**Solar race car kit: product brief**

**Who and why**
- Children of eight and up build a small solar powered toy race car and race it outdoors. Parents and schools want a kit with no batteries to buy.
- It must look like a race car, with a driver and a rear wing, and take printed stickers.

**Use**
- Runs on smooth, hard, level ground from a solar supply of 2 V and 0.12 W in full sun.
- At least 0.9 m/s in full sun.
- With the sun 30° high, the panel can be aimed to catch 80% of the direct light from ahead or behind and 60% from the side. It stays as set.

**Build**
- No tools and no bottled glue. No push harder than 70 N.

**Limits**
- Car: 90 mm long, 65 mm wide and 75 mm high at most, with the panel square to the car at any fore-and-aft setting.
- Mass: 40 g at most.
- The kit packs into our standard carton, 205 × 155 × 45 mm.

**Abuse and environment**
- A 30 N push down on the middle of the panel breaks nothing. Anything a child forces comes apart undamaged and goes together again.
- May lie in the sun at 60 °C.
- EN 71 and ASTM F963, with no sharp metal ends within reach.

**Volume and cost**
- 100,000 kits a year.
- Shop price about US$15; packed kit at most US$3.50 from the factory.

**Our shop**
- A toy maker with a tool room, moulding presses, pad printing, ultrasonic welding, a small press shop and hand assembly. Nearby suppliers offer die casting, springs, wire parts, turned parts, circuit boards, motors, solar cells, foam, textiles and packaging.

## Design

**What 0.12 W can push**

The supply sets the whole car. 2 V at 60 mA is 0.12 W, and I expect about half of it at the motor shaft: 0.07 mN m at 8,000 rpm is 0.059 W. A storage cell would help in shade, but it brings a switch and a charging circuit, which the US$3.50 kit can't carry. So the panel feeds the motor directly, and shade stops the car.

I buy a coreless motor, 6 × 15 mm. An iron-core motor is cheaper, but it cogs, and a weak panel may not start it.

With 24 mm driven wheels, 8,000 rpm needs a reduction near 10. I settle on 9.6 : 1, which gives 833 rpm and 1.05 m/s. At 75% gear efficiency the axle gets 0.07 × 9.6 × 0.75 = 0.50 mN m, or 0.042 N at the tyre. The car weighs about 0.33 N. Axle friction takes about 0.33 × 0.3 × 1/12 = 0.008 N and the tyres perhaps 0.01 N, so roughly half the push is left over.

**Getting 9.6 : 1 between the wheels**

One stage from an 8-tooth pinion of module 0.5 needs 77 teeth, a gear nearly 40 mm across on a 24 mm wheel. Larger wheels don't rescue it, because the ratio must grow with them. A worm would do it in one step, but it wastes power that I don't have and may lock the wheels when a child pushes the car.

So there are two stages. A motor lying across the car could use spur gears only. With its shaft it is 19.5 mm long. Two 1.2 mm walls and about 2 mm for its leads to bend make the body 24 mm wide, where I want a waist of about 21 mm. That fits the 65 mm limit but looks less like a racer, and it still needs two stages. I lay the motor lengthwise and accept a crown gear: 8 to 24 teeth, then 10 to 32. The gears are acetal, which runs dry on steel.

I drive the front. Rear drive would have more weight on it, but the leads come down at the tail, and there they would share the space with the gears. The larger rear wheel would also need more reduction. I estimate 38% of the weight on the front axle, 0.12 N, so the tyres need a friction of 0.042 / 0.12 = 0.35. Soft TPE should give that on clean ground. It also runs on the ordinary moulding presses, without the curing that rubber needs.

**A body that closes on its shafts**

I split the body into an upper and a lower half, along a plane through both axles. Left and right halves would have to be threaded over shafts that already carry gears. With the seam through the axles, each shaft drops into open slots and the floor shuts it in. The axles are 2.0 mm wire in 2.2 mm slots. Bushes would add cost for loads of a fraction of a newton. The rear wheels are 28 mm, so the seam rises 2.6° over the 44 mm wheelbase.

At 100,000 a year, shell, floor, rims and the other body pieces are injection moulded in ABS, which is tough enough for snaps and cheap to mould. Most walls are 1.2 mm. The 16.6 mm axle gear barely fits the waist of the front housing, so I relieve shell and floor round it, down to about 0.8 mm of wall at the thinnest place. Four catches with 0.6 mm barbs hold the halves; slides form their undercuts. I estimate 20 N to shut the body and 40 N to pull it open. Four pegs only locate.

The wheels' hubs limit side play to 0.3 mm a side against the axle ribs. At 60 °C the 27.2 mm across those ribs grows by 27.2 × 40 × 0.00009 = 0.1 mm, which the play absorbs.

The shafts are cut from steel wire and cold headed; turning would cost more per piece. Rolled knurls hold the wheels. The front axle has a 2.3 mm seat and a collar for its gear, so the gear's bore passes the 2.08 mm wheel knurl untouched. The rims have blind bores, which cover the steel ends.

**Facing a low sun**

With the sun 30° high, a level panel catches half the direct light. A plain cross hinge cures that ahead and behind, but leaves 50% from the side, short of the 60% asked. A ball joint leans sideways too. The ball is 4.4 mm, on a 3 mm stalk that stands almost upright, so a push on the panel mostly compresses it.

The socket has two springy jaws, moulded 0.2 mm under the ball's size. I estimate a grip of 12 N. On both sides of the ball, at a friction of 0.2, it holds up to 2 × 12 × 0.2 × 2.2 ≈ 10.6 mN m. Tipping fore and aft turns the ball about the line through the jaws, where the lever is only about 1.4 mm, so there I count on no more than 7 mN m. Panel and mount weigh under 0.1 N, at a lever of no more than about 10 mm, so they ask for less than 1 mN m.

The mount is a tray with the rear wing moulded on. The bought panel, 35.5 × 30 × 2.5 mm, lies on two adhesive foam pads, so the child needs no glue.

**Two leads through a moving joint**

The leads are 0.7 mm over their insulation. They leave the back of the panel, pass behind the ball and enter the tail under a small cover. Each is pinched in a 0.5 mm slot in the mount and in another in the tail's cap, so a tug doesn't reach the solder. A bow between the two allows the panel to move, and a loop in the tail gives slack for assembly.

**Putting it together**

The factory solders the leads and presses on the motor pinion and axle gear. The child passes the motor under the wing, sticks the panel down and presses the helmet into the cockpit. The motor then goes through the tail's window, pinion first, and swings into a fork in the shell, whose prongs are 0.1 mm closer than the can. Cap, cover and panel follow. With the shell upside down, the red gear and both axles with their wheels are laid in, and the floor snaps on. For service the floor pulls off again, and the shafts and gears lift out.

**Against the brief**

- Look: met, with a driver's head, a rear wing, and sticker seats on nose, helmet and wire cover.
- Supply: met by the bought panel's rating, 2 V and 0.12 W.
- Speed: 1.05 m/s calculated; to be tested.
- Low sun: the panel tips from 33° nose down to 52° nose up. That gives cos 27° = 89% from ahead and cos 8° = 99% from behind: met. From the side, 16° of lean gives cos 44° = 72%; to be tested, as it needs the full lean with the panel level.
- Holding its setting: calculated with a wide margin; to be tested, also after heat, because the sprung jaws will relax.
- Size: met. Over the full fore-and-aft range the car reaches 80 mm long and 67 mm high; it is 55.2 mm wide.
- Mass: met. My budget is 29 g; adding up the pieces I estimate 33 g, still to be weighed.
- Carton: met. The shell is the tallest piece, about 36 mm with its catches, and side by side the pieces cover about half of the carton's floor.
- No tools or bottled glue: met. The hardest push is a wheel, estimated at 60 N; to be tested.
- 30 N on the panel, and joints that let go: to be tested. I estimate that the stalk bears 40 N.
- 60 °C: the shaft play is enough; the snaps and the wheels' grip on their knurls are to be tested, as ABS relaxes in heat.
- Toy standards: the axle ends are covered; the full tests are to be done.
- Volume: moulding, heading and die cutting suit 100,000 kits a year, but that isn't shown yet; cavities and press hours have to be worked out.
- Cost: not costed. Direct drive from the panel, moulded gears, headed wire and the absence of bushes and screws serve it. Before release I need prices for panel and motor, and a sum over the packed kit against US$3.50.

Some weak spots stay open. A force of 4 to 7 N on the tray's edge may lift the socket off; firmer stops would load the stalk instead. Beyond about 30° of turn the stalk starts to spread the jaws; their strain at the full 42° must be worked out, or a stop must end the turn sooner. The front housing clears the ground by only 1 mm, and grit outdoors may catch it. If trial runs show that, the housing's ends and the rims' flanges must get smaller. The crown's mesh depends on a float of 0.25 mm between two ribs, which the moulds must hold.

design.py (build123d, millimetres) builds the pieces and their assembly, and ends with product, the parts list, where each made piece names the folder of its shop programs. Part 1 of 2:

FILE: design.py
"""Snap-together a tilting panel feeds a coreless motor, which drives the front axle at 9.6 : 1."""
import math
from functools import cache

from build123d import *


# Chassis: x to the car's left, y rearward. Shell and floor have their origin in the middle of the front axle, and their seam through both axles.
WHEELBASE = 44
FRONT_TYRE_R, REAR_TYRE_R = 12, 14
RAKE = math.degrees(math.asin((REAR_TYRE_R - FRONT_TYRE_R) / WHEELBASE))
WALL = 1.2
SEAM_GAP = 0.15  # the shell stands on its posts, which leaves a fine line
DRAFT = 1.2
RIB, RIB_DRAFT = 1, 0.6  # thickness at the free edge

# Skin
FRONT_HALF, FRONT_R, FRONT_WAIST, FRONT_BLEND = 17, 11, 9.2, 7  # axle housing: half width, end and middle radius, blend
REAR_HALF, REAR_R, REAR_WAIST, REAR_BLEND = 17.7, 12.8, 9.5, 2
FLANK = [(0, 5.5), (5, 5.1), (10, 3.7), (14, 1.6), (17, 0), (20, -1.2)]  # x, and how far the front housing swells rearward
FLANK_RISE = 0.1  # the share of that by which its top swells
SIDE_HALF, SIDE_FLARE, SIDE_LEAN = 9.8, 0.025, 0.035  # side walls: half width, its gain a mm rearward and its loss a mm upward
TAIL_Y, TAIL_Z, TAIL_R, TAIL_TILT = 43.6, 22.3, 10.1, 23  # the round end face of the tail
RIDGE = [(-6.9, -3), (-6.5, 4.5), (-2.7, 10.1), (4.2, 15.2), (20, 24.1)]  # the back's middle line (y, z), up to that face
STERN = (50.6, -3)  # foot of the tail's rear wall
BELLY_DEPTH, BELLY_R = 8.7, 6
BADGE_Y, BADGE_Z, BADGE_R, BADGE_TILT, BADGE_BLEND = -1.7, 9.45, 6.3, 38, 0.6  # round recess in the nose
COCKPIT_SILL = [(1.5, 16.5), (11.3, 12.6), (19.3, 15.4), (20.6, 28)]  # the rim as seen from the side (y, z)
COCKPIT_FLOOR, COCKPIT_HALF, COCKPIT_FRONT, COCKPIT_REAR = 12, 7.7, 7.4, 19.3
EDGE_R = 0.4  # on the cockpit's rim and round the tail's end
FLOOR_MARKS = [(-9.5, 0, 3.5, 3), (9.5, 0, 3.5, 3), (0, WHEELBASE, 17.5, 3)]  # shallow seats underneath: x, y, width, length
MARK_DEPTH = 0.2

# Four pegs locate the shell on the floor, and four catches click into windows in the floor's ribs
PEG_X, PEG_Y = 12.6, (-5, 50.5)
PEGS = [(side * PEG_X, y) for y in PEG_Y for side in (1, -1)]
PEG_D, PEG_L, POST_D, BOSS_D = 2, 3, 2.8, 4
CATCH_Y, CATCH_W, CATCH_T, CATCH_DEPTH, CATCH_TIP, BARB = (5.2, 38.2), 3, 1, 2, 2, 0.6
BARB_BACK, CATCH_PRELOAD = 55, 0.1  # the barb's back slopes and stays sprung against its window: it draws the seam shut, and lets go to a firm pull
SHELL_RIBS = [(PEG_Y[0], 2.2), (41.8, PEG_Y[1])]  # the axles' ribs, from y to y
FLOOR_RIBS = [(PEG_Y[0], 14.5), (33, PEG_Y[1])]

# Fits, on the diameter, for small moulded sizes that hold +-0.05
GRIP = 0.1  # crush ribs, flats and knurls stand so far into what they hold, in holes that otherwise clear it
CRUSH_W, CRUSH_H = 0.4, 0.3  # a crush rib's width and height
PEG_PLAY = 0.1  # the body's pegs only locate
HUB_PRESS, HUB_PLAY = 0.02, 0.05  # a hub on the plain wire: where the knurl sits, and where it is only guided
BALL_PRESS = 0.2  # the socket's springy jaws
PLAY = 0.15  # behind a hook, and beside what only locates
LEAD_IN = 0.3

# Shafts and gears
SHAFT_D, SHAFT_PLAY, SHAFT_CHAMFER = 2, 0.2, 0.3
AXLE_L, SPINDLE_L = 48, 20
KNURL_TEETH, KNURL_H, KNURL_L = 12, (GRIP - HUB_PRESS) / 2, 1.5  # straight knurls: height above the wire, and length under a rim
SEAT_D, SEAT_L, COLLAR_D, COLLAR_L = 2.3, 4.5, 3.2, 0.8  # the gear's seat is thicker than a wheel's knurl, so that the gear passes that untouched
BEARING_X, SIDE_PLAY = 13.1, 0.3  # the axles' ribs; play of each hub against them
CATCH_X = BEARING_X - RIB / 2 - 0.08  # the catches' outer face
MODULE, PRESSURE_ANGLE = 0.5, 20
PINION_TEETH, CROWN_TEETH, HUB_TEETH, GEAR_TEETH = 8, 24, 10, 32
PINION_SHIFT, HUB_SHIFT = 0.3, 0.35
PINION_TIP, HUB_TIP, GEAR_TIP = 2.55, 3.15, 8.3
THINNING, PINION_THINNING = 0.06, 0.12  # each tooth's share of the backlash
SPINDLE_Y = MODULE * (HUB_TEETH + GEAR_TEETH) / 2 - SHAFT_PLAY / 2  # under load the plays open it to the true centre distance
GEAR_X, GEAR_FACE, GEAR_HUB_D, GEAR_HUB_L, GEAR_ROOM = -9.5, 2, 4.6, 5.5, 0.3
COLLAR_X = GEAR_X + GEAR_HUB_L  # the gear is pressed home against the axle's collar
WHEEL_KNURL_X = AXLE_L / 2 - SHAFT_CHAMFER - KNURL_L / 2 - 0.2
WHEEL_KNURLS = [(side * WHEEL_KNURL_X, KNURL_L, SHAFT_D) for side in (1, -1)]  # middle, length and the diameter rolled on
GEAR_KNURL = (COLLAR_X - SEAT_L / 2, SEAT_L - 1, SEAT_D)
CROWN_TIP_X, CROWN_ROOT_X, CROWN_BACK_X = 1.85, 2.95, 4  # from the motor's axis
CROWN_TOOTH = [(5.8, 0.4, 0.8), (6.8, 0.24, 1.1)]  # radius, and the tooth's thickness there at tip and root
HUB_END_X, HUB_FACE, THRUST_R, THRUST_L = -9.9, 4.5, 1.7, 0.3  # the red gear has a thrust boss at each end
THRUST_X = CROWN_BACK_X + THRUST_L
# The red gear floats between two ribs. The crown has 0.2 of backlash at the first, and 0.35 at the second, against which it runs.
SPINDLE_RIBS = [HUB_END_X - THRUST_L - PLAY - RIB / 2, THRUST_X + 0.1 + RIB / 2]
SPINDLE_X = -12.4  # the short shaft's right end
SPINDLE_STOPS = [SPINDLE_X - SHAFT_PLAY - RIB / 2, SPINDLE_X + SPINDLE_L + SHAFT_PLAY + RIB / 2]
PINION_L, PINION_Y = 3.6, 18.3

# Motor: coreless 6 x 15
MOTOR_D, MOTOR_L, MOTOR_SHAFT_D, MOTOR_SHAFT_L, MOTOR_NOSE_D = 6, 15, 0.8, 4.5, 2.2
MOTOR_Y = 20  # front face
CRADLES_Y, CRADLE_W, CRADLE_PLAY, MOTOR_STOP_W = (23.5, 31.5), 8.4, 0.1, 5  # the floor's two saddles, and the stops at the can's ends
FORK_RIB_Y, PRONG_ROOT, PRONG_TIP, KEEPER_W = 27.5, 4.5, -1.2, 2  # the shell's fork, which grips the motor

# Wheels: radius of flange, tyre seat, spoke circle and tyre lip; tyre width
FRONT_WHEEL = dict(tyre=FRONT_TYRE_R, half=FRONT_HALF, flange=FRONT_R, seat=10.3, spokes=6.35, lip=8.5, width=8)
REAR_WHEEL = dict(tyre=REAR_TYRE_R, half=REAR_HALF, flange=REAR_R, seat=12.1, spokes=7.4, lip=10.4, width=8.5)
WHEEL_GAP, FLANGE_T, TYRE_LIP, TYRE_CROWN = 0.5, 0.9, 1, 1.1
TYRE_STRETCH = 0.2  # on the radius
DIMPLE_ANGLES, DIMPLE_OUT, DIMPLE_R, DIMPLE_DEPTH = (0, 90, 180), 1.5, 1.2, 0.5  # a tyre's gates lie sunk, outboard of the line on which it rolls
RIM_WALL, RIM_HUB_R, RIM_RIB_H, SPOKE_DEPTH, SPOKES = 1, 2.2, 1.2, 3, 3
RIM_BORE_L, RIM_SEAT_L = 6, 2.3  # only the bore's last stretch is tight, so that a hand presses the wheel home with about 60 N
WINDOW_PITCH, WINDOW_ROUND = 1.23, 0.76  # the arcs between the spokes: middle and radius, in spoke circles
SPOKE_BLEND = 1.1
FRONT_SPOKE_ANGLE, REAR_SPOKE_ANGLE, TYRE_ANGLE = -8, 80, -115

# Helmet
HELMET_Y, HELMET_R, HELMET_FRONT, HELMET_BACK, HELMET_CHIN = 15.6, 7.8, 8.4, 3.4, 4.6
VISOR_W, VISOR_H, VISOR_Z, VISOR_DEPTH = 12.6, 5.2, -0.2, 0.6
STRIPE_W, STRIPE_Z, STRIPE_DEPTH = 5.2, 4.7, 0.65
HELMET_PEG_PITCH = 4.8
HELMET_WALL = 1.6

# Panel joint and wire cover; origin on the tail's end face, y up the face, z out of it
CAP_R, CAP_T = 10.2, 1.9
CHANNEL_W, CHANNEL_WALL, CHANNEL_H = 8.7, 1.1, 4.3
SLOT_W, WINDOW_TOP, WINDOW_STEP, WINDOW_BOTTOM = 2.8, 2.7, -1.1, -8
WINDOW_W, MOTOR_PASS = 5.1, 6.5  # the window's narrow part takes the hooks, its wide part lets the motor through
HOOK_L, HOOK_BARB, HOOK_TIP, HOOK_TAPER = 7, 0.5, 1.5, 0.08
HOOK_FACE, HOOK_Y, HOOK_W = WINDOW_W / 2 - 0.05, (WINDOW_TOP + WINDOW_STEP) / 2, WINDOW_TOP - WINDOW_STEP - 2 * PLAY
BALL_D, BALL_Y, BALL_Z, STALK_D, STALK_ANGLE = 4.4, 7.5, 5.2, 3, 30
NOTCH_W, NOTCH_Y = 6.4, 5.2
STALK_L, BUTTRESS_W, BUTTRESS_Y = 4.4, 4.2, 2.9  # the stalk ends in a block between the cover's prongs
COVER_WALL, COVER_END, COVER_TOP, FORK_W, FORK_Y = 1.05, -9.3, 4.7, 4.8, 0.6
COVER_PEGS, COVER_PEG_D, COVER_PEG_L = [(-3.3, -4), (3.3, -4)], 1.5, 1.5

# Panel mount; origin under the middle of its front edge
PANEL_PITCH = 23
MOUNT_W, MOUNT_CORNER, TRAY_L, RIM_H, RIM_T = 39, 3, 24.5, 2.9, 1.5
RIM_ROUND, TRAY_CHAMFER = 0.9, 0.9
WING_FRONT = [(19, RIM_H), (29.9, 8.1)]  # the spoiler's edges as seen from the side: start and end of an arc
WING_REAR = [(23, 0), (36.6, 6.8)]
WING_R, WING_SLOPE = 5.6, 11
WING_SEAT_Y, WING_SEAT_W, WING_SEAT_L = 33, 24.5, 5.2  # shallow recess under the bar
DISH_Y, DISH_R, DISH_FLOOR_R, DISH_DEPTH = 18.7, 11, 7, 1.6
SOCKET_Y, SOCKET_Z, SOCKET_R, SOCKET_LIP, SOCKET_MOUTH, SOCKET_SLIT = 16.3, -5.5, 3.5, 1.5, 3.7, 3.3
SOCKET_ROOT_R = 0.8  # the dish's floor between the jaws is their spring, and runs into them with a round root
DISH_END = SOCKET_Y + SOCKET_R + 0.5
V_FLANK = [(3.3, DISH_END), (7, TRAY_L)]  # the left edge of the V behind the socket

# A cleat in the mount and one in the cap keep a pull off the panel's solder and off the motor: each lead is pinched in a slot of its own
CLEAT_SLOT, CLEAT_PITCH, CLEAT_L = 0.5, 1.5, 1  # width, spacing, and depth to the lead's middle
MOUNT_CLEAT_AT = 1.8  # the mount's slots lie so far along the flanks of its V, clear of the jaws' spring
SLOT_END = FORK_Y + PLAY  # the mouth of the cap's cleat, which the cover's tongue shuts

# Solar panel and its pads
PANEL_W, PANEL_L, PANEL_T, PANEL_BOARD, PANEL_EDGE = 35.5, 30, 2.5, 1, 2.9
LINES, LINE_PITCH, LINE_W, LINE_L = 13, 2.3, 0.14, 23.5
SOLDER_X, SOLDER_Y = 3, 14
PAD_W, PAD_L, PAD_T, PAD_CORNER, PAD_X, PAD_Y = 5, 18, 0.5, 0.5, 14.4, 12
LEAD_D = 0.7
LEAD_LOOP = [(31.5, 15.5, 0, -1), (38, 11.5, 1, 0), (45.5, 7.5, 0, -1), (41, 3, -2, -1)]  # slack: y, z and heading

TAIL = Plane((0, TAIL_Y, TAIL_Z), x_dir=(-1, 0, 0), z_dir=Vector(0, 1, 0).rotate(Axis.X, TAIL_TILT))
ON_BASE = (Align.CENTER, Align.CENTER, Align.MIN)
HANGING = (Align.CENTER, Align.CENTER, Align.MAX)
FROM_EDGE = (Align.CENTER, Align.MIN)


def tan(degrees):
    return math.tan(math.radians(degrees))


def front_housing(wall, rise=0):
    """Waisted barrel round the front axle, which swells rearward toward the middle."""
    turns = [math.radians(a) for a in range(-90, 270, 15)]
    sections = []
    for x, swell in [(-x, swell) for x, swell in FLANK[:0:-1]] + FLANK:
        r = FRONT_WAIST + (FRONT_R - FRONT_WAIST) * (x / FRONT_HALF) ** 2 - wall
        points = [(x, r * math.cos(t) + swell * max(math.cos(t), 0) ** 2, r * math.sin(t) + rise * swell * max(math.sin(t), 0) ** 4) for t in turns]
        sections.append(Wire([Edge.make_spline(points, periodic=True, parameters=list(range(len(points) + 1)))]))
    return Solid.make_loft(sections)


def rear_housing(wall):
    """Waisted barrel round the rear axle."""
    half = REAR_HALF + 1
    end = REAR_WAIST + (REAR_R - REAR_WAIST) * (half / REAR_HALF) ** 2 - wall
    with BuildPart() as housing:
        with BuildSketch(Plane.XZ.offset(-WHEELBASE)):
            with BuildLine():
                waist = ThreePointArc((-half, -end), (0, wall - REAR_WAIST), (half, -end))
                Polyline(waist @ 1, (half, 0), (-half, 0), waist @ 0)
            make_face()
        revolve(axis=Axis((0, WHEELBASE, 0), (1, 0, 0)))
    return housing.part


def hump(wall):
    """Nose and tail: a fan of ovals from the long plan at the seam up to the round end face."""
    top, bottom = (TAIL.from_local_coords((0, way * TAIL_R, 0)) for way in (1, -1))
    ridge, foot = Edge.make_spline([*((0, *p) for p in RIDGE), top]), Vector(0, *STERN)
    sections = []
    for u in (k / 16 for k in range(17)):
        front, rear = ridge @ u, foot + (bottom - foot) * u * (1.6 - 0.6 * u)
        way = (rear - front).normalized()
        nose, stern = 2 + 13 * (1 - u) ** 2.6, 2 + ((rear - front).Y - (bottom - top).Y) / 2.3  # fullness; 2 is an ellipse
        front, rear = front + way * (wall / way.cross(ridge % u).length), rear - way * (wall / way.Y)
        points = []
        for c in (math.cos(math.radians(a)) for a in range(0, 181, 10)):
            p = (front + rear) / 2 + (rear - front) / 2 * c
            half = SIDE_HALF + SIDE_FLARE * p.Y - SIDE_LEAN * p.Z - wall
            points.append(p + Vector(half * math.sqrt(1 - abs(c) ** (stern if c > 0 else nose)), 0, 0))
        ends = [Vector(points[1].X, 0, 0), Vector(-points[-2].X, 0, 0)]
        sections.append(Edge.make_spline(points, ends, parameters=list(range(len(points))), scale=False))
    side = Shell.make_loft([Wire([s]) for s in sections]).face()
    caps = [Face(Wire([s, s.mirror(Plane.YZ)])) for s in (sections[0], sections[-1])]
    return Solid(Shell([side, side.mirror(Plane.YZ), *caps]))


def belly(wall):
    """The floor's trough between the housings, upside down."""
    with BuildPart() as trough:
        for y in (0, WHEELBASE):
            with BuildSketch(Plane.XZ.offset(-y)) as section:
                half, depth = SIDE_HALF + SIDE_FLARE * y - wall, BELLY_DEPTH - wall
                Polygon(*[(way * (half - SIDE_LEAN * z), z) for way, z in ((-1, -3), (1, -3), (1, depth), (-1, depth))], align=None)
                fillet(section.vertices().group_by(Axis.Y)[-1], BELLY_R - wall)
        loft(ruled=True)
    return trough.part


@cache
def skin(middle, wall, rise=0):
    """The middle body blended into both housings, from 1 below the seam upward; wall gives the room inside."""
    under = Plane.XY.offset(-1)
    with BuildPart() as body:
        add(middle(wall).split(under))
        for housing, blend in ((front_housing(wall, rise), FRONT_BLEND), (rear_housing(wall), REAR_BLEND)):
            add(housing.split(under))
            fillet([e for e in body.edges(Select.NEW) if e.center().Z > 0], blend + wall)
    return body.part


def trim(base):
    """What stays of a skin: all above base, out to the housings' open ends, which lean 1 degree."""
    with BuildPart() as room:
        for half, y in ((FRONT_HALF, -WHEELBASE / 2), (REAR_HALF, WHEELBASE / 2)):
            with BuildSketch(Plane.XZ.offset(-y)):
                with Locations((0, base)):
                    Trapezoid(2 * half, 40, 89, align=FROM_EDGE)
            extrude(amount=-WHEELBASE)
    return room.part


def rib(x, y, wide, long, edge=0, deep=13):
    """A rib or wall that is wide x long at its free edge, and thickens toward its root at +z."""
    grow = 2 * deep * tan(RIB_DRAFT)
    with BuildPart() as wall:
        with BuildSketch(Plane.XY.offset(edge + deep)):
            with Locations((x, y)):
                Rectangle(wide + grow, long + grow)
        extrude(amount=-deep, taper=RIB_DRAFT)
    return wall.part


def ribbed_hole(peg_d, depth):
    """The room of a hole down from z = 0 that clears its peg but for three crush ribs, behind a lead-in"""
    tip = (peg_d - GRIP) / 2
    with BuildPart() as hole:
        with BuildSketch():
            Circle(tip + CRUSH_H)
            with PolarLocations(tip, 3, 90):
                SlotOverall(1, CRUSH_W, align=(Align.MIN, Align.CENTER), mode=Mode.SUBTRACT)
        extrude(amount=-depth)
        Cone(tip - 0.05, tip + CRUSH_H - 0.05, 0.5, align=HANGING)
    return hole.part


def cleat(count):
    """Slots that run in from an edge along y = 0, each with a flared mouth."""
    with BuildSketch() as slots:
        with GridLocations(CLEAT_PITCH, 0, count, 1):
            with Locations((0, -LEAD_IN)):
                RectangleRounded(CLEAT_SLOT, LEAD_IN + CLEAT_L + LEAD_D / 2, 0.2, align=FROM_EDGE)
            Trapezoid(CLEAT_SLOT + 2 * LEAD_IN * tan(30), LEAD_IN, 60, align=FROM_EDGE)
    return slots.sketch


def half_shell_fittings(post_d, spans):
    """What shell and floor have alike, z from the seam: the ribs that carry the three shafts, the stop in front of the motor, and four posts."""
    with BuildPart() as fittings:
        add([rib(side * BEARING_X, (start + end) / 2, RIB, end - start) for start, end in spans for side in (1, -1)])
        add([rib(x, SPINDLE_Y, RIB, 4.6) for x in SPINDLE_RIBS])
        add([rib(x, SPINDLE_Y, RIB, 2.6) for x in SPINDLE_STOPS])
        add(rib(0, MOTOR_Y - 0.05 - RIB / 2, MOTOR_STOP_W, RIB, deep=11.5))
        with Locations(Plane.XZ.offset(-MOTOR_Y)):
            Cylinder(MOTOR_NOSE_D / 2 + PLAY, 3, mode=Mode.SUBTRACT)
        with Locations(*PEGS):
            Cone(post_d / 2, post_d / 2 + 12 * tan(DRAFT), 12, align=ON_BASE)
        with BuildSketch(Plane.YZ):
            with Locations((0, 0), (WHEELBASE, 0)):
                Circle((SHAFT_D + SHAFT_PLAY) / 2)
        extrude(amount=REAR_HALF, both=True, mode=Mode.SUBTRACT)
        with Locations(Plane.YZ.offset(SPINDLE_X) * Pos(SPINDLE_Y, 0)):
            Cylinder((SHAFT_D + SHAFT_PLAY / 2) / 2, SPINDLE_L, align=ON_BASE, mode=Mode.SUBTRACT)
    return fittings.part


def gear_room():
    """Relief for the axle gear in the narrow part of the front housing"""
    side = GEAR_ROOM + SIDE_PLAY
    with BuildPart() as relief:
        with Locations(Plane.YZ.offset(GEAR_X - side)):
            Cylinder(GEAR_TIP + GEAR_ROOM, GEAR_FACE + 2 * side, align=ON_BASE)
    return relief.part


def hollows(wall):
    """The helmet's well and the nose recess, grown by wall."""
    with BuildPart() as cut:
        with BuildSketch(Plane.XY.offset(COCKPIT_FLOOR - wall)) as well:
            with Locations((0, COCKPIT_FRONT - wall)):
                Rectangle(2 * (COCKPIT_HALF + wall), COCKPIT_REAR - COCKPIT_FRONT + 2 * wall, align=FROM_EDGE)
            fillet(well.vertices().group_by(Axis.Y)[0], 6.4 + wall)
            fillet(well.vertices().group_by(Axis.Y)[-1], 2 + wall)
        extrude(amount=12, taper=-2)
        with Locations(Pos(0, BADGE_Y, BADGE_Z) * Rot(BADGE_TILT, 0, 0) * Pos(0, 0, -wall)):
            Cone(BADGE_R + wall / 2, BADGE_R + wall / 2 + 4 * tan(BADGE_TILT), 4, align=ON_BASE)
    return cut.part


@cache
def shell_room(wall):
    """All that lies deeper than wall under the shell's outside."""
    with BuildPart() as room:
        add(skin(hump, wall, FLANK_RISE))
        if wall:
            with Locations(TAIL.offset(-wall)):
                Cylinder(TAIL_R + 0.5, 2 * wall, align=ON_BASE, mode=Mode.SUBTRACT)
        else:
            fillet(room.faces().filter_by(TAIL).edges(), EDGE_R)
        with BuildSketch(Plane.YZ) as sill:
            Polygon(*COCKPIT_SILL, (COCKPIT_SILL[0][0], COCKPIT_SILL[-1][1]), align=None)
            fillet(sill.vertices().sort_by(Axis.Y)[0], 4)
            fillet(sill.vertices().sort_by_distance((*COCKPIT_SILL[2], 0))[0], 3)
            if wall:
                offset(amount=wall)
        extrude(amount=FRONT_HALF, both=True, mode=Mode.SUBTRACT)
        if not wall:
            fillet(room.edges(Select.NEW), EDGE_R)
        add(hollows(wall), mode=Mode.SUBTRACT)
        if not wall:
            fillet(room.edges(Select.NEW).filter_by_position(Axis.Y, BADGE_Y - BADGE_R, BADGE_Y + BADGE_R), BADGE_BLEND)
    return room.part


def tail_window():
    with BuildPart() as window:
        with BuildSketch(TAIL.offset(1)):
            with Locations((0, WINDOW_BOTTOM)):
                Rectangle(WINDOW_W, WINDOW_TOP - WINDOW_BOTTOM, align=FROM_EDGE)
                Rectangle(MOTOR_PASS, WINDOW_STEP - WINDOW_BOTTOM, align=FROM_EDGE)
        extrude(amount=-1 - WALL - 0.05)
    return window.part


def hook_cheeks():
    """Two ribs behind the tail's window, on whose far edges, toward the car's front, the joint's hooks catch"""
    low = [TAIL.from_local_coords((0, WINDOW_STEP, z)) for z in (-WALL / 2, PLAY - HOOK_L)]
    high = [TAIL.from_local_coords((0, TAIL_R + 2, z)) for z in (PLAY - HOOK_L, -WALL / 2)]
    with BuildPart() as cheeks:
        with BuildSketch(Plane.YZ):
            Polygon(*[(p.Y, p.Z) for p in low + high], align=None)
        extrude(amount=TAIL_R, both=True)
        edge = low[1].Z
        add([rib(side * (WINDOW_W / 2 + 0.1 + RIB / 2), TAIL_Y - HOOK_L, RIB, 2 * TAIL_R, edge, 15) for side in (1, -1)], mode=Mode.INTERSECT)
    return cheeks.part


def at_catches(inner):
    """Four cuts across the catches, from a line (x, z) on the car's left, and from its mirror image, outward."""
    with BuildPart() as cuts:
        for y in CATCH_Y:
            with BuildSketch(Plane.XZ.offset(-y)):
                Polygon(*inner, *[(2 * REAR_HALF, z) for _, z in (inner[-1], inner[0])], align=None)
                mirror(about=Plane.YZ)
            extrude(amount=CATCH_W / 2 + 2 * PLAY, both=True)
    return cuts.part


def catch_necks():
    """The arms' outer faces, down to and along the barbs' sloping backs."""
    window_edge = BEARING_X - RIB / 2 - CATCH_DEPTH * tan(RIB_DRAFT)
    knee, out = (window_edge + CATCH_PRELOAD - CATCH_X) / tan(BARB_BACK) - CATCH_DEPTH, BARB + 0.1
    return at_catches([(CATCH_X, SEAM_GAP), (CATCH_X, knee), (CATCH_X + out, knee - out / tan(BARB_BACK))])


def catch_windows():
    return at_catches([(CATCH_X - 0.3, CATCH_DEPTH + CATCH_TIP + 2 * PLAY), (CATCH_X - 0.3, CATCH_DEPTH)])


def catches():
    """Arms that hang from the shell just inside the floor's ribs, with a ramp under each barb"""
    tip = -CATCH_DEPTH - CATCH_TIP
    with BuildPart() as arms:
        add([rib(side * (CATCH_X + (BARB - CATCH_T) / 2), y, CATCH_T + BARB, CATCH_W, tip) for y in CATCH_Y for side in (1, -1)])
        add([catch_necks(), at_catches([(CATCH_X + BARB + 0.1, -CATCH_DEPTH - 0.5), (CATCH_X - 0.2, tip)])], mode=Mode.SUBTRACT)
    return arms.part


def motor_fork():
    """A rib that hangs from the back: two springy prongs grip the motor, and a keeper between them holds it in the floor's saddles"""
    prong, keeper = (MOTOR_D - GRIP) / 2, (MOTOR_D + CRADLE_PLAY) / 2
    lean = PRONG_ROOT * tan(RIB_DRAFT)
    with BuildPart() as fork:
        add(rib(0, FORK_RIB_Y, CRADLE_W, RIB - 0.1, PRONG_TIP, 29))
        with BuildSketch(Plane.XZ.offset(-FORK_RIB_Y)):
            Polygon((0, PRONG_TIP), (prong + LEAD_IN, PRONG_TIP), (prong, PRONG_TIP + 2 * LEAD_IN), (prong - lean, PRONG_ROOT),
                    (KEEPER_W / 2 + lean, PRONG_ROOT), (KEEPER_W / 2, keeper), (0, keeper), align=None)
            mirror(about=Plane.YZ)
        extrude(amount=RIB, both=True, mode=Mode.SUBTRACT)
    return fork.part


def make_shell():
    with BuildPart() as room:
        add(shell_room(WALL))
        add(gear_room())
        add(half_shell_fittings(POST_D, SHELL_RIBS), mode=Mode.SUBTRACT)
        add(catches(), mode=Mode.SUBTRACT)
        add(hook_cheeks(), mode=Mode.SUBTRACT)
        add(motor_fork(), mode=Mode.SUBTRACT)
    with BuildPart() as shell:
        add(shell_room(0))
        add(trim(SEAM_GAP), mode=Mode.INTERSECT)
        add(room.part, mode=Mode.SUBTRACT)
        add(tail_window(), mode=Mode.SUBTRACT)
        with Locations((0, HELMET_Y, COCKPIT_FLOOR)):
            with GridLocations(HELMET_PEG_PITCH, 0, 2, 1):
                add(ribbed_hole(PEG_D, WALL + 0.1), mode=Mode.SUBTRACT)
        with Locations(*PEGS):
            Cylinder(POST_D / 2 - 0.1, 2 * SEAM_GAP, align=ON_BASE)
            Cylinder(PEG_D / 2, PEG_L, align=HANGING)
        chamfer(shell.edges(Select.LAST).group_by(Axis.Z)[0], LEAD_IN)
        for hanging in (catches(), motor_fork()):
            add(hanging.split(Plane.XY.offset(2 * SEAM_GAP), Keep.BOTTOM))
    return shell.part


def make_floor():
    """Built upside down, then turned over."""
    with BuildPart() as cradle:  # two open saddles, and a stop behind the can
        add([rib(0, y, CRADLE_W, RIB, LEAD_IN, 7.7) for y in CRADLES_Y])
        add(rib(0, MOTOR_Y + MOTOR_L + 2 * PLAY + RIB / 2, MOTOR_STOP_W, RIB, 1.2, 6.8))
        with Locations(Plane.XZ.offset(-MOTOR_Y)):
            Cylinder((MOTOR_D + CRADLE_PLAY) / 2, MOTOR_L, align=HANGING, mode=Mode.SUBTRACT)
    with BuildPart() as fittings:
        add(half_shell_fittings(BOSS_D, FLOOR_RIBS))
        add(catch_windows(), mode=Mode.SUBTRACT)
        bore = (PEG_D + PEG_PLAY) / 2
        with Locations(*PEGS):  # a lead-in, the peg's seat, and a taper down to the wall
            Cone(bore + 0.2, bore - 0.1, 0.3, align=ON_BASE, mode=Mode.SUBTRACT)
            Cylinder(bore, PEG_L, align=ON_BASE, mode=Mode.SUBTRACT)
            with Locations((0, 0, PEG_L)):
                Cone(bore, bore - BELLY_DEPTH * tan(DRAFT), BELLY_DEPTH, align=ON_BASE, mode=Mode.SUBTRACT)
    with BuildPart() as room:
        add(skin(belly, WALL))
        add(gear_room())
        add(fittings.part, mode=Mode.SUBTRACT)
        add(rib(0, WHEELBASE, 2 * BEARING_X, RIB, 4.5), mode=Mode.SUBTRACT)  # stiffeners under the axles
        add(rib(BEARING_X / 2, 0, BEARING_X, RIB, 4.5), mode=Mode.SUBTRACT)
    with BuildPart() as marks:
        for x, y, wide, long in FLOOR_MARKS:
            add(rib(x, y, wide, long))
        add([front_housing(MARK_DEPTH), rear_housing(MARK_DEPTH)], mode=Mode.SUBTRACT)
    with BuildPart() as floor:
        add(skin(belly, 0))
        add(trim(0), mode=Mode.INTERSECT)
        add(room.part, mode=Mode.SUBTRACT)
        add(marks.part, mode=Mode.SUBTRACT)
        add(cradle.part)
        mirror(about=Plane.XY, mode=Mode.REPLACE)
    return floor.part


def helmet_profile(wall, plane):
    """Half the helmet's egg, less wall: round behind its pegs, longer in front."""
    r = HELMET_R - wall
    with BuildSketch(plane) as profile:
        with BuildLine():
            back = CenterArc((0, 0), r, 0, 90)
            front = EllipticalCenterArc((0, 0), r, HELMET_FRONT - wall, start_angle=270, arc_size=90)
            Line(back @ 1, front @ 0)
        make_face()
    return profile.sketch


def helmet_dome(wall):
    with BuildPart() as dome:
        revolve(helmet_profile(wall, Plane.XY), Axis.Y)
    return dome.part


def make_helmet():
    """Origin in its middle. It is cored out from behind"""
    with BuildPart() as visor:
        with BuildSketch(Plane.XZ):
            with Locations((0, VISOR_Z)):
                RectangleRounded(VISOR_W, VISOR_H, 2.2)
        extrude(amount=HELMET_FRONT + 1)
        add(helmet_dome(VISOR_DEPTH), mode=Mode.SUBTRACT)
    with BuildPart() as stripe:
        with BuildSketch(Plane.XZ.offset(-HELMET_R)):
            with Locations((0, STRIPE_Z)):
                RectangleRounded(STRIPE_W, HELMET_R, 1.3, align=FROM_EDGE)
        extrude(amount=2 * HELMET_FRONT)
        extrude(helmet_profile(STRIPE_DEPTH, Plane.ZY), amount=STRIPE_W, both=True, mode=Mode.SUBTRACT)
    with BuildPart() as room:
        add(helmet_dome(HELMET_WALL))
        split(bisect_by=Plane.XZ)
        with Locations(Plane.XZ):
            Cone(HELMET_R - HELMET_WALL + 0.1, HELMET_R - HELMET_WALL, HELMET_BACK + 1, align=HANGING)
        split(bisect_by=Plane.XY.offset(HELMET_R - HELMET_WALL - STRIPE_DEPTH).rotated((1, 0, 0)), keep=Keep.BOTTOM)
        split(bisect_by=Plane.XY.offset(WALL + 0.1 - HELMET_CHIN).rotated((-1, 0, 0)))
    with BuildPart() as helmet:
        add(helmet_dome(0))
        split(bisect_by=Plane.XZ.offset(-HELMET_BACK))
        for lean in (-0.6, 0.6):
            split(bisect_by=Plane.XY.offset(-HELMET_CHIN).rotated((lean, 0, 0)))
        add([visor.part, stripe.part, room.part], mode=Mode.SUBTRACT)
        with Locations((0, 0, 0.5 - HELMET_CHIN)):
            with GridLocations(HELMET_PEG_PITCH, 0, 2, 1):
                Cylinder(PEG_D / 2, PEG_L + 0.5, align=HANGING)
        fillet(helmet.edges().group_by(Axis.Z)[0], 0.6)
    return helmet.part


def star(radius, face):
    """Three domed spokes that stand inside a ring of that radius."""
    under = face - SPOKE_DEPTH
    with BuildPart() as spokes:
        with BuildSketch(Plane.XZ):
            with BuildLine():
                dome = TangentArc((0, face - 0.3), (radius + 0.6, face - 1.8), tangent=(1, 0))
                Polyline(dome @ 1, (radius + 0.6, under), (0, under), dome @ 0)
            make_face()
        revolve(axis=Axis.Z)
        with Locations((0, 0, under)):
            with PolarLocations(WINDOW_PITCH * radius, SPOKES, 30):
                Cone(WINDOW_ROUND * radius, WINDOW_ROUND * radius + 0.1, SPOKE_DEPTH, align=ON_BASE, mode=Mode.SUBTRACT)
        fillet(spokes.edges(Select.NEW).filter_by(lambda e: e.center().Z > face - 1.5), SPOKE_BLEND)
    return spokes.part


def rim(half, flange, seat, spokes, width, **_):
    """Axis along z, outward, from the flange's inner face."""
    face = FLANGE_T + width - TYRE_LIP
    hub_end = BEARING_X + RIB / 2 + SIDE_PLAY - half - WHEEL_GAP
    bore_end = AXLE_L / 2 - half - WHEEL_GAP
    under, inside = face - SPOKE_DEPTH, seat - RIM_WALL
    guide, bore = (SHAFT_D + HUB_PLAY) / 2, (SHAFT_D - HUB_PRESS) / 2
    with BuildPart() as wheel:
        with BuildSketch(Plane.XZ) as section:
            Polygon((spokes - 0.05, under), (spokes + 1, under), (spokes + 1.1, face - RIM_WALL - 0.6), (spokes + 2, face - RIM_WALL),
                    (inside - 0.07, face - RIM_WALL), (inside + 0.07, 0), (flange, 0), (flange, FLANGE_T), (seat + 0.07, FLANGE_T),
                    (seat - 0.07, face - 0.4), (seat - 0.4, face), (spokes + 1.7, face), (spokes, face - 1.1), align=None)
            fillet(section.vertices().group_by(Axis.X)[-1], 0.25)
            fillet(section.vertices().sort_by_distance((spokes, face - 1.1, 0))[0], 0.5)
        revolve(axis=Axis.Z)
        add(star(spokes, face))
        with Locations((0, 0, hub_end)):
            Cone(RIM_HUB_R - 0.1, RIM_HUB_R + 0.05, under - hub_end, align=ON_BASE)
        with BuildSketch(Plane.XY.offset(under + 0.2)):  # ribs behind the spokes
            with PolarLocations(0, SPOKES, 90):
                Rectangle(inside + 0.3, RIB + 0.1, align=(Align.MIN, Align.CENTER))
        extrude(amount=-RIM_RIB_H, taper=RIB_DRAFT)
        with BuildSketch(Plane.XY.offset(under + 0.2)):
            with PolarLocations(spokes + 0.6, SPOKES, 90):
                Rectangle(inside - spokes - 0.3, RIB + 0.1, align=(Align.MIN, Align.CENTER))
        extrude(amount=SPOKE_DEPTH - RIM_WALL - 0.1, taper=-RIB_DRAFT)
        with BuildSketch(Plane.XZ):  # blind bore: a lead-in, a guide, and the seat into which the axle's knurl bites
            Polygon((0, hub_end), (SHAFT_D / 2 + 0.25, hub_end), (SHAFT_D / 2 + 0.21, bore_end - RIM_BORE_L - 0.4), (guide, bore_end - RIM_BORE_L),
                    (guide, bore_end - RIM_SEAT_L - 0.1), (bore, bore_end - RIM_SEAT_L), (bore, bore_end), (0, bore_end), align=None)
        revolve(axis=Axis.Z, mode=Mode.SUBTRACT)
    return wheel.part


def tyre(tyre, seat, lip, width, **_):
    """A crowned ring with a lip over the rim's face; axis along z, from its inner side."""
    bore, shoulder = seat - TYRE_STRETCH, tyre - TYRE_CROWN
    with BuildPart() as ring:
        with BuildSketch(Plane.XZ) as section:
            with BuildLine():
                ThreePointArc((shoulder, 0), (tyre, width / 2), (shoulder, width))
                Polyline((shoulder, width), (lip, width), (lip, width - TYRE_LIP), (bore - 0.07, width - TYRE_LIP), (bore + 0.07, 0), (shoulder, 0))
            make_face()
            for corner, radius in (((shoulder, width), 0.9), ((lip, width), 0.4), ((shoulder, 0), 0.3)):
                fillet(section.vertices().sort_by_distance((*corner, 0))[0], radius)
        revolve(axis=Axis.Z)
        with Locations(*[Rot(0, 0, a) * Pos(tyre - DIMPLE_DEPTH, 0, width / 2 + DIMPLE_OUT) * Rot(0, 90, 0) for a in DIMPLE_ANGLES]):
            Cone(DIMPLE_R - DIMPLE_DEPTH, DIMPLE_R, DIMPLE_DEPTH, align=ON_BASE, mode=Mode.SUBTRACT)
    return ring.part


def make_front_rim():
    return rim(**FRONT_WHEEL)


def make_rear_rim():
    return rim(**REAR_WHEEL)


def make_front_tyre():
    return tyre(**FRONT_WHEEL)


def make_rear_tyre():
    return tyre(**REAR_WHEEL)


def channel_outline(width):
    """A U about the cap's middle that is open down the tail."""
    with BuildSketch() as outline:
        Circle(width / 2)
        Rectangle(width, CAP_R + 1, align=(Align.CENTER, Align.MAX))
    return outline.sketch


def hook_windows():
    """Openings in the cap over the hooks' barbs."""
    with BuildSketch() as windows:
        with Locations((0, HOOK_Y)):
            with GridLocations(2 * (HOOK_FACE - HOOK_TAPER) + 1, 0, 2, 1):
                Rectangle(1, HOOK_W + 2 * PLAY)
    return windows.sketch


def make_panel_joint():
    """Cap of the tail, with the wire channel and its cleat, the ball and two hooks."""
    with BuildPart() as hooks:
        with BuildSketch(Plane.XZ):
            Polygon((SLOT_W / 2, 0), (SLOT_W / 2 + 0.1, -HOOK_L - HOOK_TIP), (HOOK_FACE - 0.2, -HOOK_L - HOOK_TIP),
                    (HOOK_FACE + 0.05 + HOOK_BARB, -HOOK_L - 0.3), (HOOK_FACE + 0.05 + HOOK_BARB, -HOOK_L), (HOOK_FACE, -HOOK_L), (HOOK_FACE - HOOK_TAPER, 0), align=None)
            mirror(about=Plane.YZ)
        extrude(amount=CAP_R, both=True)
        add(rib(0, HOOK_Y, CAP_R, HOOK_W - 0.15, -HOOK_L - HOOK_TIP, HOOK_L + HOOK_TIP), mode=Mode.INTERSECT)
    with BuildPart() as cap:
        Cylinder(CAP_R, CAP_T, align=ON_BASE)
        fillet(cap.edges().filter_by(GeomType.CIRCLE), 0.5)
        with BuildSketch(Plane.XY.offset(CAP_T)):
            add(channel_outline(CHANNEL_W + 2 * CHANNEL_WALL))
            add(channel_outline(CHANNEL_W), mode=Mode.SUBTRACT)
            Circle(CAP_R - 0.6, mode=Mode.INTERSECT)
        extrude(amount=CHANNEL_H - CAP_T, taper=DRAFT)
        with BuildSketch():
            with Locations((0, NOTCH_Y)):  # lets the mould reach under the ball
                Rectangle(NOTCH_W, CAP_R, align=FROM_EDGE)
            add(channel_outline(CHANNEL_W + 2 * CHANNEL_WALL + 0.1), mode=Mode.SUBTRACT)
            with Locations((0, SLOT_END)):  # slot for the leads
                Rectangle(SLOT_W, 2 * CAP_R, align=(Align.CENTER, Align.MAX))
                add(cleat(2))
            add(hook_windows())
        extrude(amount=CAP_T, mode=Mode.SUBTRACT)
        with Locations(*[(x, y, CAP_T) for x, y in COVER_PEGS]):
            add(ribbed_hole(COVER_PEG_D, CAP_T), mode=Mode.SUBTRACT)
        add(hooks.part)
        with BuildSketch():  # two lugs in the window's lower corners keep the cap from sliding
            with Locations((0, WINDOW_BOTTOM + PLAY)):
                Rectangle(MOTOR_PASS - 2 * PLAY, RIB, align=FROM_EDGE)
                Rectangle(SLOT_W + 0.2, RIB, align=FROM_EDGE, mode=Mode.SUBTRACT)
        extrude(amount=-RIB)
        with Locations((0, BUTTRESS_Y, CAP_T)):
            Box(BUTTRESS_W, CHANNEL_W / 2 + 0.3 - BUTTRESS_Y, CHANNEL_H - CAP_T, align=(Align.CENTER, Align.MIN, Align.MIN))
        with Locations(Pos(0, BALL_Y, BALL_Z) * Rot(STALK_ANGLE + 90, 0, 0)):
            Sphere(BALL_D / 2)
            Cylinder(STALK_D / 2, STALK_L, align=ON_BASE)
    return cap.part


def make_wire_cover():
    """Forked lid in the joint's channel, pressed in on two plain pegs; the leads come out at its fork."""
    width, height = CHANNEL_W - 2 * PLAY, COVER_TOP - CAP_T
    with BuildPart() as cover:
        with BuildSketch(Plane.XY.offset(CAP_T)) as outline:
            add(channel_outline(width))
            split(bisect_by=Plane.XZ.offset(-COVER_END), keep=Keep.BOTTOM)
            fillet(outline.vertices().group_by(Axis.Y)[0], 2)
            with Locations((0, FORK_Y)):
                RectangleRounded(FORK_W, CAP_R, 1.6, align=FROM_EDGE, mode=Mode.SUBTRACT)
            fillet(outline.vertices().group_by(Axis.Y)[-1], 0.45)
        extrude(amount=height)
        fillet(cover.edges().group_by(Axis.Z)[-1], 0.3)
        with BuildSketch(Plane.XY.offset(CAP_T)):
            with Locations((0, COVER_END + COVER_WALL)):
                RectangleRounded(width - 2 * COVER_WALL, FORK_Y + 0.9 - COVER_END - COVER_WALL, 1, align=FROM_EDGE)
            with Locations(*COVER_PEGS):
                Circle(COVER_PEG_D / 2 + 0.15, mode=Mode.SUBTRACT)
        extrude(amount=height - WALL, mode=Mode.SUBTRACT)
        with BuildSketch(Plane.XY.offset(COVER_TOP)):  # seat for a sticker
            with Locations((0, COVER_END + 1.5)):
                RectangleRounded(6.4, 7.4, 1, align=FROM_EDGE)
        extrude(amount=-0.15, mode=Mode.SUBTRACT)
        with Locations(*[(x, y, CAP_T) for x, y in COVER_PEGS]):
            Cylinder(COVER_PEG_D / 2, COVER_PEG_L, align=HANGING)
        chamfer(cover.edges().group_by(Axis.Z)[0], 0.2)
        add(rib(0, FORK_Y - 0.05 - RIB / 2, SLOT_W - 3 * PLAY, RIB, CAP_T / 2, COVER_TOP - WALL - CAP_T / 2))  # keeps the leads in their cleat
    return cover.part


def spoiler_arch(wall):
    """The mount as seen from the front, less wall; its top falls a little toward the rear."""
    y, z = WING_FRONT[1]
    with BuildPart() as arch:
        with BuildSketch(Plane((0, y, z), x_dir=(1, 0, 0), z_dir=(0, -1, tan(WING_SLOPE)))):
            with Locations((0, -wall)):
                RectangleRounded(MOUNT_W - 2 * wall, 40, WING_R - wall, align=(Align.CENTER, Align.MAX))
        extrude(amount=MOUNT_W, both=True)
    return arch.part


def dish(wall):
    """The hollow under the panel that takes the leads; open to the rear."""
    with BuildPart() as bowl:
        for z, r in ((wall + 0.2, DISH_R + 0.5), (wall - DISH_DEPTH, DISH_FLOOR_R)):
            with BuildSketch(Plane.XY.offset(z)):
                with Locations((0, DISH_Y)):
                    Circle(r - wall / 4)
                    Rectangle(2 * r - wall / 2, DISH_R + 1, align=FROM_EDGE)
        loft(ruled=True)
    return bowl.part


def tray_end():
    """All that lies behind the tray's floor: a V for the leads, and a notch under each arm."""
    half = [*V_FLANK, (12.5, TRAY_L), (15.5, TRAY_L - 2.3), (MOUNT_W, TRAY_L - 2.3), (MOUNT_W, 2 * TRAY_L)]
    with BuildPart() as behind:
        with BuildSketch():
            Polygon(*half, *[(-x, y) for x, y in half[::-1]], align=None)
        extrude(amount=12, both=True)
    return behind.part


def mount_cleat():
    """The mouth of the mount's left slot, with y running into it, square to the V's flank."""
    start, end = (Vector(p) for p in V_FLANK)
    along = (end - start).normalized()
    return Plane(start + along * MOUNT_CLEAT_AT, x_dir=-along, z_dir=(0, 0, 1)).location

def make_panel_mount():
    """Tray with its spoiler, and the ball's socket underneath, whose jaws are drawn as moulded, before the ball spreads them."""
    with BuildPart() as opening:
        with BuildSketch(Plane.XY.offset(WALL)):
            with Locations((0, RIM_T)):
                RectangleRounded(MOUNT_W - 2 * RIM_T + 0.01, 2 * TRAY_L, MOUNT_CORNER - RIM_T, align=FROM_EDGE)
        extrude(amount=12)
        add(tray_end())
        add(spoiler_arch(RIM_T), mode=Mode.INTERSECT)
    with BuildPart() as recess:
        with Locations((0, WING_SEAT_Y, RIM_H)):
            Box(WING_SEAT_W, WING_SEAT_L, 12, align=ON_BASE)
        add(spoiler_arch(RIM_T - MARK_DEPTH), mode=Mode.INTERSECT)
    with BuildPart() as mount:
        with BuildSketch(Plane.YZ):
            with BuildLine():
                front = TangentArc(*WING_FRONT, tangent=(1, 0))
                rear = TangentArc(*WING_REAR, tangent=(1, 0))
                Polyline(front @ 0, (-1, RIM_H), (-1, 0), rear @ 0)
                Polyline(front @ 1, front @ 1 + (front % 1) * 3, rear @ 1 + (rear % 1) * 3, rear @ 1)
            make_face()
        extrude(amount=MOUNT_W, both=True)
        add(spoiler_arch(0), mode=Mode.INTERSECT)
        split(bisect_by=Plane.XZ, keep=Keep.BOTTOM)
        fillet(mount.edges().filter_by(Axis.Z).group_by(Axis.Y)[0], MOUNT_CORNER)
        fillet(mount.edges().filter_by(Axis.X).group_by(Axis.Y)[0].sort_by(Axis.Z)[-1], RIM_ROUND)
        chamfer(mount.edges().filter_by(Axis.X).group_by(Axis.Y)[0].sort_by(Axis.Z)[0], TRAY_CHAMFER)
        add(dish(0))
        add([opening.part, dish(WALL)], mode=Mode.SUBTRACT)
        add(recess.part, mode=Mode.SUBTRACT)
        with BuildPart():
            with Locations((0, SOCKET_Y, SOCKET_Z - SOCKET_LIP)):
                Cone(SOCKET_R, SOCKET_R + 0.4, SOCKET_LIP - SOCKET_Z - DISH_DEPTH + 0.6, align=ON_BASE)
                Cone(SOCKET_MOUTH / 2 + 0.55, SOCKET_MOUTH / 2, 0.45, align=ON_BASE, mode=Mode.SUBTRACT)
                Cylinder(SOCKET_MOUTH / 2, SOCKET_LIP, align=ON_BASE, mode=Mode.SUBTRACT)
            with Locations((0, SOCKET_Y, SOCKET_Z)):
                Sphere((BALL_D - BALL_PRESS) / 2, mode=Mode.SUBTRACT)
            with BuildSketch(Plane.XZ) as slit:  # a slit leaves two springy jaws
                with Locations((0, SOCKET_Z - SOCKET_LIP)):
                    Trapezoid(SOCKET_SLIT + 0.1, SOCKET_LIP - SOCKET_Z - DISH_DEPTH, 89, align=FROM_EDGE)
                fillet(slit.vertices().group_by(Axis.Y)[-1], SOCKET_ROOT_R)
            extrude(amount=-TRAY_L, mode=Mode.SUBTRACT)
        with BuildSketch():  # the leads are pressed into this cleat from behind, once the panel is stuck down
            with Locations(mount_cleat()):
                add(cleat(1))
            mirror(about=Plane.YZ)
        extrude(amount=SOCKET_Z, mode=Mode.SUBTRACT)
    return mount.part


def collector_lines():
    with BuildSketch() as lines:
        with GridLocations(LINE_PITCH, 0, LINES, 1):
            Rectangle(LINE_W, LINE_L)
        with Locations((0, -LINE_L / 2)):
            Rectangle(LINES * LINE_PITCH, 2 * LINE_W)
    return lines.sketch


def make_panel_conductors():
    """Two solder pads on the back; collector lines and bus bar, which lie under the clear resin, are drawn in its face"""
    with BuildPart() as conductors:
        with BuildSketch(Plane.XY.offset(PANEL_T)):
            add(collector_lines())
        extrude(amount=-0.1)
        with Locations((0, SOLDER_Y - RIM_T - PANEL_L / 2)):
            with GridLocations(2 * SOLDER_X, 0, 2, 1):
                Cylinder(1.5, 0.1, align=ON_BASE)
    return conductors.part


def make_solar_panel():
    """Cells on a board, under resin that curves down to each edge; origin in the middle of its back."""
    with BuildPart() as panel:
        with BuildSketch():
            RectangleRounded(PANEL_W, PANEL_L, MOUNT_CORNER - RIM_T)
        extrude(amount=PANEL_T)
        for plane, half in ((Plane.XZ, PANEL_W / 2 + 0.1), (Plane.YZ, PANEL_L / 2 + 0.1)):
            with BuildSketch(plane):
                with BuildLine():
                    edge = TangentArc((half - PANEL_EDGE, PANEL_T), (half, PANEL_BOARD), tangent=(1, 0))
                    Polyline(edge @ 1, (half, PANEL_T), edge @ 0)
                make_face()
                mirror(about=Plane.YZ)
            extrude(amount=PANEL_W, both=True, mode=Mode.SUBTRACT)
        add(make_panel_conductors(), mode=Mode.SUBTRACT)
    return panel.part


def make_foam_pad():
    with BuildPart() as pad:
        with BuildSketch():
            RectangleRounded(PAD_W, PAD_L, PAD_CORNER)
        extrude(amount=PAD_T)
    return pad.part


def involute_teeth(teeth, shift, tip, thinning=THINNING):
    """Outline of a spur gear with a tooth on +x."""
    pitch, angle = MODULE * teeth / 2, math.radians(PRESSURE_ANGLE)
    base, root = pitch * math.cos(angle), pitch - (1.25 - shift) * MODULE
    thick = MODULE * (math.pi / 2 + 2 * shift * math.tan(angle)) - thinning

    def flank(r, side):
        roll = math.acos(min(base / r, 1))
        half = thick / (2 * pitch) + math.tan(angle) - angle - math.tan(roll) + roll
        return Vector(r, 0).rotate(Axis.Z, side * math.degrees(half))

    start = max(base, root)
    with BuildSketch() as outline:
        with BuildLine():
            for turn in (360 * k / teeth for k in range(teeth)):
                up, down = ([flank(r, side).rotate(Axis.Z, turn) for r in (root, start, (start + tip) / 2, tip)] for side in (-1, 1))
                for points in (up, down):
                    ThreePointArc(*points[1:])
                    if start > root:
                        Line(*points[:2])
                Line(up[-1], down[-1])
                Line(down[0], up[0].rotate(Axis.Z, 360 / teeth))
        make_face()
    return outline.sketch


def make_motor_pinion():
    """Pressed on until the shaft meets the floor of its bore. Three flats grip the shaft, and yield into the corners between them"""
    depth = PINION_Y - MOTOR_Y + MOTOR_SHAFT_L
    with BuildPart() as pinion:
        extrude(involute_teeth(PINION_TEETH, PINION_SHIFT, PINION_TIP, PINION_THINNING), amount=PINION_L, dir=(0, 0, 1))
        with BuildSketch():
            Circle(MOTOR_SHAFT_D / 2 + 0.1)
            RegularPolygon((MOTOR_SHAFT_D - GRIP) / 2, 3, major_radius=False, mode=Mode.INTERSECT)
        extrude(amount=depth, mode=Mode.SUBTRACT)
        Cone(MOTOR_SHAFT_D / 2 + 0.2, MOTOR_SHAFT_D / 2 - 0.1, LEAD_IN, align=ON_BASE, mode=Mode.SUBTRACT)
    return pinion.part


def make_red_gear():
    """Crown with a long pinion on its hub; z runs along the car's x, from the motor's axis."""
    with BuildPart() as tooth:
        for r, at_tip, at_root in CROWN_TOOTH:
            with BuildSketch(Plane.YZ.offset(r)):
                Polygon((-at_tip / 2, CROWN_TIP_X), (at_tip / 2, CROWN_TIP_X), (at_root / 2, CROWN_ROOT_X), (-at_root / 2, CROWN_ROOT_X), align=None)
        loft(ruled=True)
    with BuildPart() as gear:
        with BuildSketch(Plane.XY.offset(HUB_END_X)):
            add(involute_teeth(HUB_TEETH, HUB_SHIFT, HUB_TIP))
        extrude(amount=HUB_FACE)
        with BuildSketch(Plane.XZ):
            outer = CROWN_TOOTH[1][0] + 0.1
            Polygon((0, HUB_END_X + HUB_FACE), (HUB_TIP + 0.05, HUB_END_X + HUB_FACE), (HUB_TIP + 0.15, CROWN_ROOT_X), (outer, CROWN_ROOT_X),
                    (outer, CROWN_BACK_X), (THRUST_R + THRUST_L, CROWN_BACK_X), (THRUST_R, THRUST_X), (0, THRUST_X), align=None)
        revolve(axis=Axis.Z)
        with Locations((0, 0, HUB_END_X)):
            Cone(THRUST_R, THRUST_R + THRUST_L, THRUST_L, align=HANGING)
        with PolarLocations(0, CROWN_TEETH):
            add(tooth.part)
        Cylinder((SHAFT_D + SHAFT_PLAY) / 2, 2 * SPINDLE_L, mode=Mode.SUBTRACT)
        chamfer(gear.edges(Select.LAST).filter_by(GeomType.CIRCLE), 0.3)
    return gear.part


def make_axle_gear():
    with BuildPart() as gear:
        extrude(involute_teeth(GEAR_TEETH, -HUB_SHIFT, GEAR_TIP), amount=GEAR_FACE, dir=(0, 0, 1))
        for z in (0, GEAR_FACE):  # the web is thinner than the rim
            with Locations((0, 0, z)):
                Cylinder(GEAR_TIP - 2.4, 0.8, mode=Mode.SUBTRACT)
        Cone(GEAR_HUB_D / 2, GEAR_HUB_D / 2 - 0.1, GEAR_HUB_L, align=ON_BASE)
        Cylinder((SEAT_D - HUB_PRESS) / 2, GEAR_HUB_L, align=ON_BASE, mode=Mode.SUBTRACT)
        chamfer(gear.edges(Select.LAST).filter_by(GeomType.CIRCLE), 0.3)
    return gear.part


def shaft_profile(length, seat=False):
    """Half section (r, z) of a pointed wire as it is headed; with seat, the gear's seat and the collar behind it."""
    r, end = SHAFT_D / 2, length / 2
    steps = [(r, COLLAR_X - SEAT_L - LEAD_IN), (SEAT_D / 2, COLLAR_X - SEAT_L), (SEAT_D / 2, COLLAR_X), (COLLAR_D / 2, COLLAR_X),
             (COLLAR_D / 2, COLLAR_X + COLLAR_L), (r, COLLAR_X + COLLAR_L)] if seat else []
    return [(0, -end), (r - SHAFT_CHAMFER, -end), (r, SHAFT_CHAMFER - end), *steps, (r, end - SHAFT_CHAMFER), (r - SHAFT_CHAMFER, end), (0, end)]


def shaft(profile, knurls=()):
    with BuildPart() as rod:
        with BuildSketch(Plane.XZ):
            Polygon(*profile, align=None)
        revolve(axis=Axis.Z)
        for middle, length, d in knurls:  # the ridges that rolling throws up; the grooves between them are left out
            with BuildSketch(Plane.XY.offset(middle)):
                with PolarLocations(d / 2 - 2 * KNURL_H, KNURL_TEETH, 180 / KNURL_TEETH):
                    RegularPolygon(3 * KNURL_H, 4)
            extrude(amount=length / 2, both=True)
    return rod.part


def make_front_axle():
    return shaft(shaft_profile(AXLE_L, seat=True), [*WHEEL_KNURLS, GEAR_KNURL])


def make_rear_axle():
    return shaft(shaft_profile(AXLE_L), WHEEL_KNURLS)


def make_short_shaft():
    return shaft(shaft_profile(SPINDLE_L))


def make_motor_can():
    """Front face on z = 0, shaft toward +z."""
    with BuildPart() as can:
        Cylinder(MOTOR_D / 2, MOTOR_L, align=HANGING)
        fillet(can.edges().group_by(Axis.Z)[-1], 0.4)
        Cylinder(MOTOR_NOSE_D / 2, 0.5, align=ON_BASE)
        with Locations((0, 0, -MOTOR_L)):
            Cylinder(MOTOR_D / 2 - 0.5, 0.8, mode=Mode.SUBTRACT)  # the brush cap lies inside the rolled rim
        with Locations((0, 0, 0.5)):
            Hole(MOTOR_SHAFT_D / 2 + 0.03, MOTOR_L - 1.5)
    return can.part


def make_motor_shaft():
    with BuildPart() as rotor:
        with Locations((0, 0, MOTOR_SHAFT_L)):
            Cylinder(MOTOR_SHAFT_D / 2, MOTOR_SHAFT_L + MOTOR_L - 3, align=HANGING)
        chamfer(rotor.edges().group_by(Axis.Z)[-1], 0.1)
    return rotor.part


# Where the pieces stand
CHASSIS = Pos(0, 0, FRONT_TYRE_R) * Rot(RAKE, 0, 0)
ACROSS = Plane.YZ.location  # a piece's z along the axles
FRONT_AXLE = CHASSIS * ACROSS
REAR_AXLE = CHASSIS * Pos(0, WHEELBASE, 0) * ACROSS
SPINDLE = CHASSIS * Pos(0, SPINDLE_Y, 0) * ACROSS
MOTOR = CHASSIS * Plane.XZ.offset(-MOTOR_Y).location
CAP = CHASSIS * TAIL.location
BALL = (CAP * Pos(0, BALL_Y, BALL_Z)).position
MOUNT = Pos(BALL) * Rot(PANEL_PITCH, 0, 0) * Pos(0, -SOCKET_Y, -SOCKET_Z)
PANEL = MOUNT * Pos(0, RIM_T + 0.2 + PANEL_L / 2, WALL + PAD_T)


def wheel_places(axle, half, angle, out=0):
    """Left and right wheel of an axle."""
    return [axle * Rot(0, 0, angle) * Rot(0, turn, 0) * Pos(0, 0, half + WHEEL_GAP + out) for turn in (0, 180)]


def point(place, x, y, z):
    return [round(v, 2) for v in (place * Pos(x, y, z)).position]


def way(place, x, y, z):
    return [round(v, 4) for v in ((place * Pos(x, y, z)).position - place.position).normalized()]


def lead(side, colour):
    """From a solder pad through the mount's cleat, the cover's fork and the cap's cleat, and in a slack loop down the tail to the motor's brush cap."""
    x, in_cap, cap_end = side * CLEAT_PITCH / 2, SLOT_END + CLEAT_L, MOTOR_Y + MOTOR_L - 0.4
    in_mount = (mount_cleat() * Pos(0, CLEAT_L)).position
    return {"d": LEAD_D, "finish": colour, "through": [
        ["panel", point(MOUNT, side * SOLDER_X, SOLDER_Y, WALL + PAD_T - LEAD_D / 2), way(MOUNT, 3 * side, 10, -1)],
        ["panel", point(MOUNT, side * in_mount.X, in_mount.Y, WALL - DISH_DEPTH), way(MOUNT, 0, 0, -1)],
        ["panel", point(MOUNT, side * in_mount.X, in_mount.Y, -DISH_DEPTH - 0.3), way(MOUNT, 0, 0, -1)],
        ["panel", point(MOUNT, 2 * x, DISH_END + 3, SOCKET_Z - 2), way(MOUNT, -2 * side, 0, -5)],  # a bow of slack for the ball's range
        ["chassis", point(CAP, -x, in_cap, CHANNEL_H), way(CAP, 0, 0, -1)],
        ["chassis", point(CAP, -x, in_cap, -HOOK_L), way(CAP, 0, 0, -1)],
        *[["chassis", point(CHASSIS, x, y, z), way(CHASSIS, 0, dy, dz)] for y, z, dy, dz in LEAD_LOOP],
        ["chassis", point(CHASSIS, side * 1.2, cap_end, 0), way(CHASSIS, 0, -1, 0)]]}


if __name__ == "__main__":
    front_rim, rear_rim, front_tyre, rear_tyre, pad = make_front_rim(), make_rear_rim(), make_front_tyre(), make_rear_tyre(), make_foam_pad()
    assembly = Compound(children=[
        CHASSIS * make_floor(),  # Floor-1
        CHASSIS * make_shell(),  # Shell-1
        CHASSIS * Pos(0, HELMET_Y, COCKPIT_FLOOR + HELMET_CHIN) * make_helmet(),  # Helmet-1
        CAP * make_panel_joint(),  # Panel joint-1
        CAP * make_wire_cover(),  # Wire cover-1
        MOUNT * make_panel_mount(),  # Panel mount-1
        *[MOUNT * Pos(side * PAD_X, PAD_Y, WALL) * pad for side in (1, -1)],  # Foam pad
        PANEL * make_solar_panel(),  # Solar panel-1
        PANEL * make_panel_conductors(),  # Panel conductors-1
        MOTOR * make_motor_can(),  # Motor can-1
        MOTOR * make_motor_shaft(),  # Motor shaft-1
        MOTOR * Pos(0, 0, MOTOR_Y - PINION_Y) * Rot(0, 0, 180 / PINION_TEETH) * make_motor_pinion(),  # Motor pinion-1
        SPINDLE * Pos(0, 0, SPINDLE_X + SPINDLE_L / 2) * make_short_shaft(),  # Short shaft-1
        SPINDLE * make_red_gear(),  # Red gear-1
        FRONT_AXLE * make_front_axle(),  # Front axle-1
        FRONT_AXLE * Pos(0, 0, GEAR_X) * Rot(0, 0, 180 / GEAR_TEETH) * make_axle_gear(),  # Axle gear-1
        REAR_AXLE * make_rear_axle(),  # Rear axle-1
        *[place * front_rim for place in wheel_places(FRONT_AXLE, FRONT_HALF, FRONT_SPOKE_ANGLE)],  # Front rim
        *[place * rear_rim for place in wheel_places(REAR_AXLE, REAR_HALF, REAR_SPOKE_ANGLE)],  # Rear rim
        *[place * front_tyre for place in wheel_places(FRONT_AXLE, FRONT_HALF, TYRE_ANGLE, FLANGE_T)],  # Front tyre
        *[place * rear_tyre for place in wheel_places(REAR_AXLE, REAR_HALF, TYRE_ANGLE, FLANGE_T)],  # Rear tyre
    ])

    BODY, GREEN = "#d6d8d8 plastic", "#5fbe28 plastic"
    PANEL_UNIT = "small solar panel 2 V 0.12 W, 35.5 x 30 x 2.5, epoxy, with two solder pads"
    MOTOR_UNIT = "coreless motor 6 x 15, shaft 0.8, 2 V 60 mA, 14000 rpm, with two leads"
    LEFT, RIGHT, UP, DOWN, FORWARD = [1, 0, 0], [-1, 0, 0], way(CHASSIS, 0, 0, 1), way(CHASSIS, 0, 0, -1), way(CHASSIS, 0, -1, 0)
    MOTOR_DIVE = 52  # the angle at which the motor goes in through the tail's window

    def move(length, direction):
        return [round(length * v, 2) for v in direction]

    def wheel_steps(end):
        steps = []
        for n, side in ((1, LEFT), (2, RIGHT)):
            steps += [{"put": [f"{end} rim-{n}"], "from": side, "travel": 12}, {"put": [f"{end} tyre-{n}"], "from": side, "travel": 10}]
        return steps

    product = {
        "name": "Solar race car",
        "yearly": 100000,
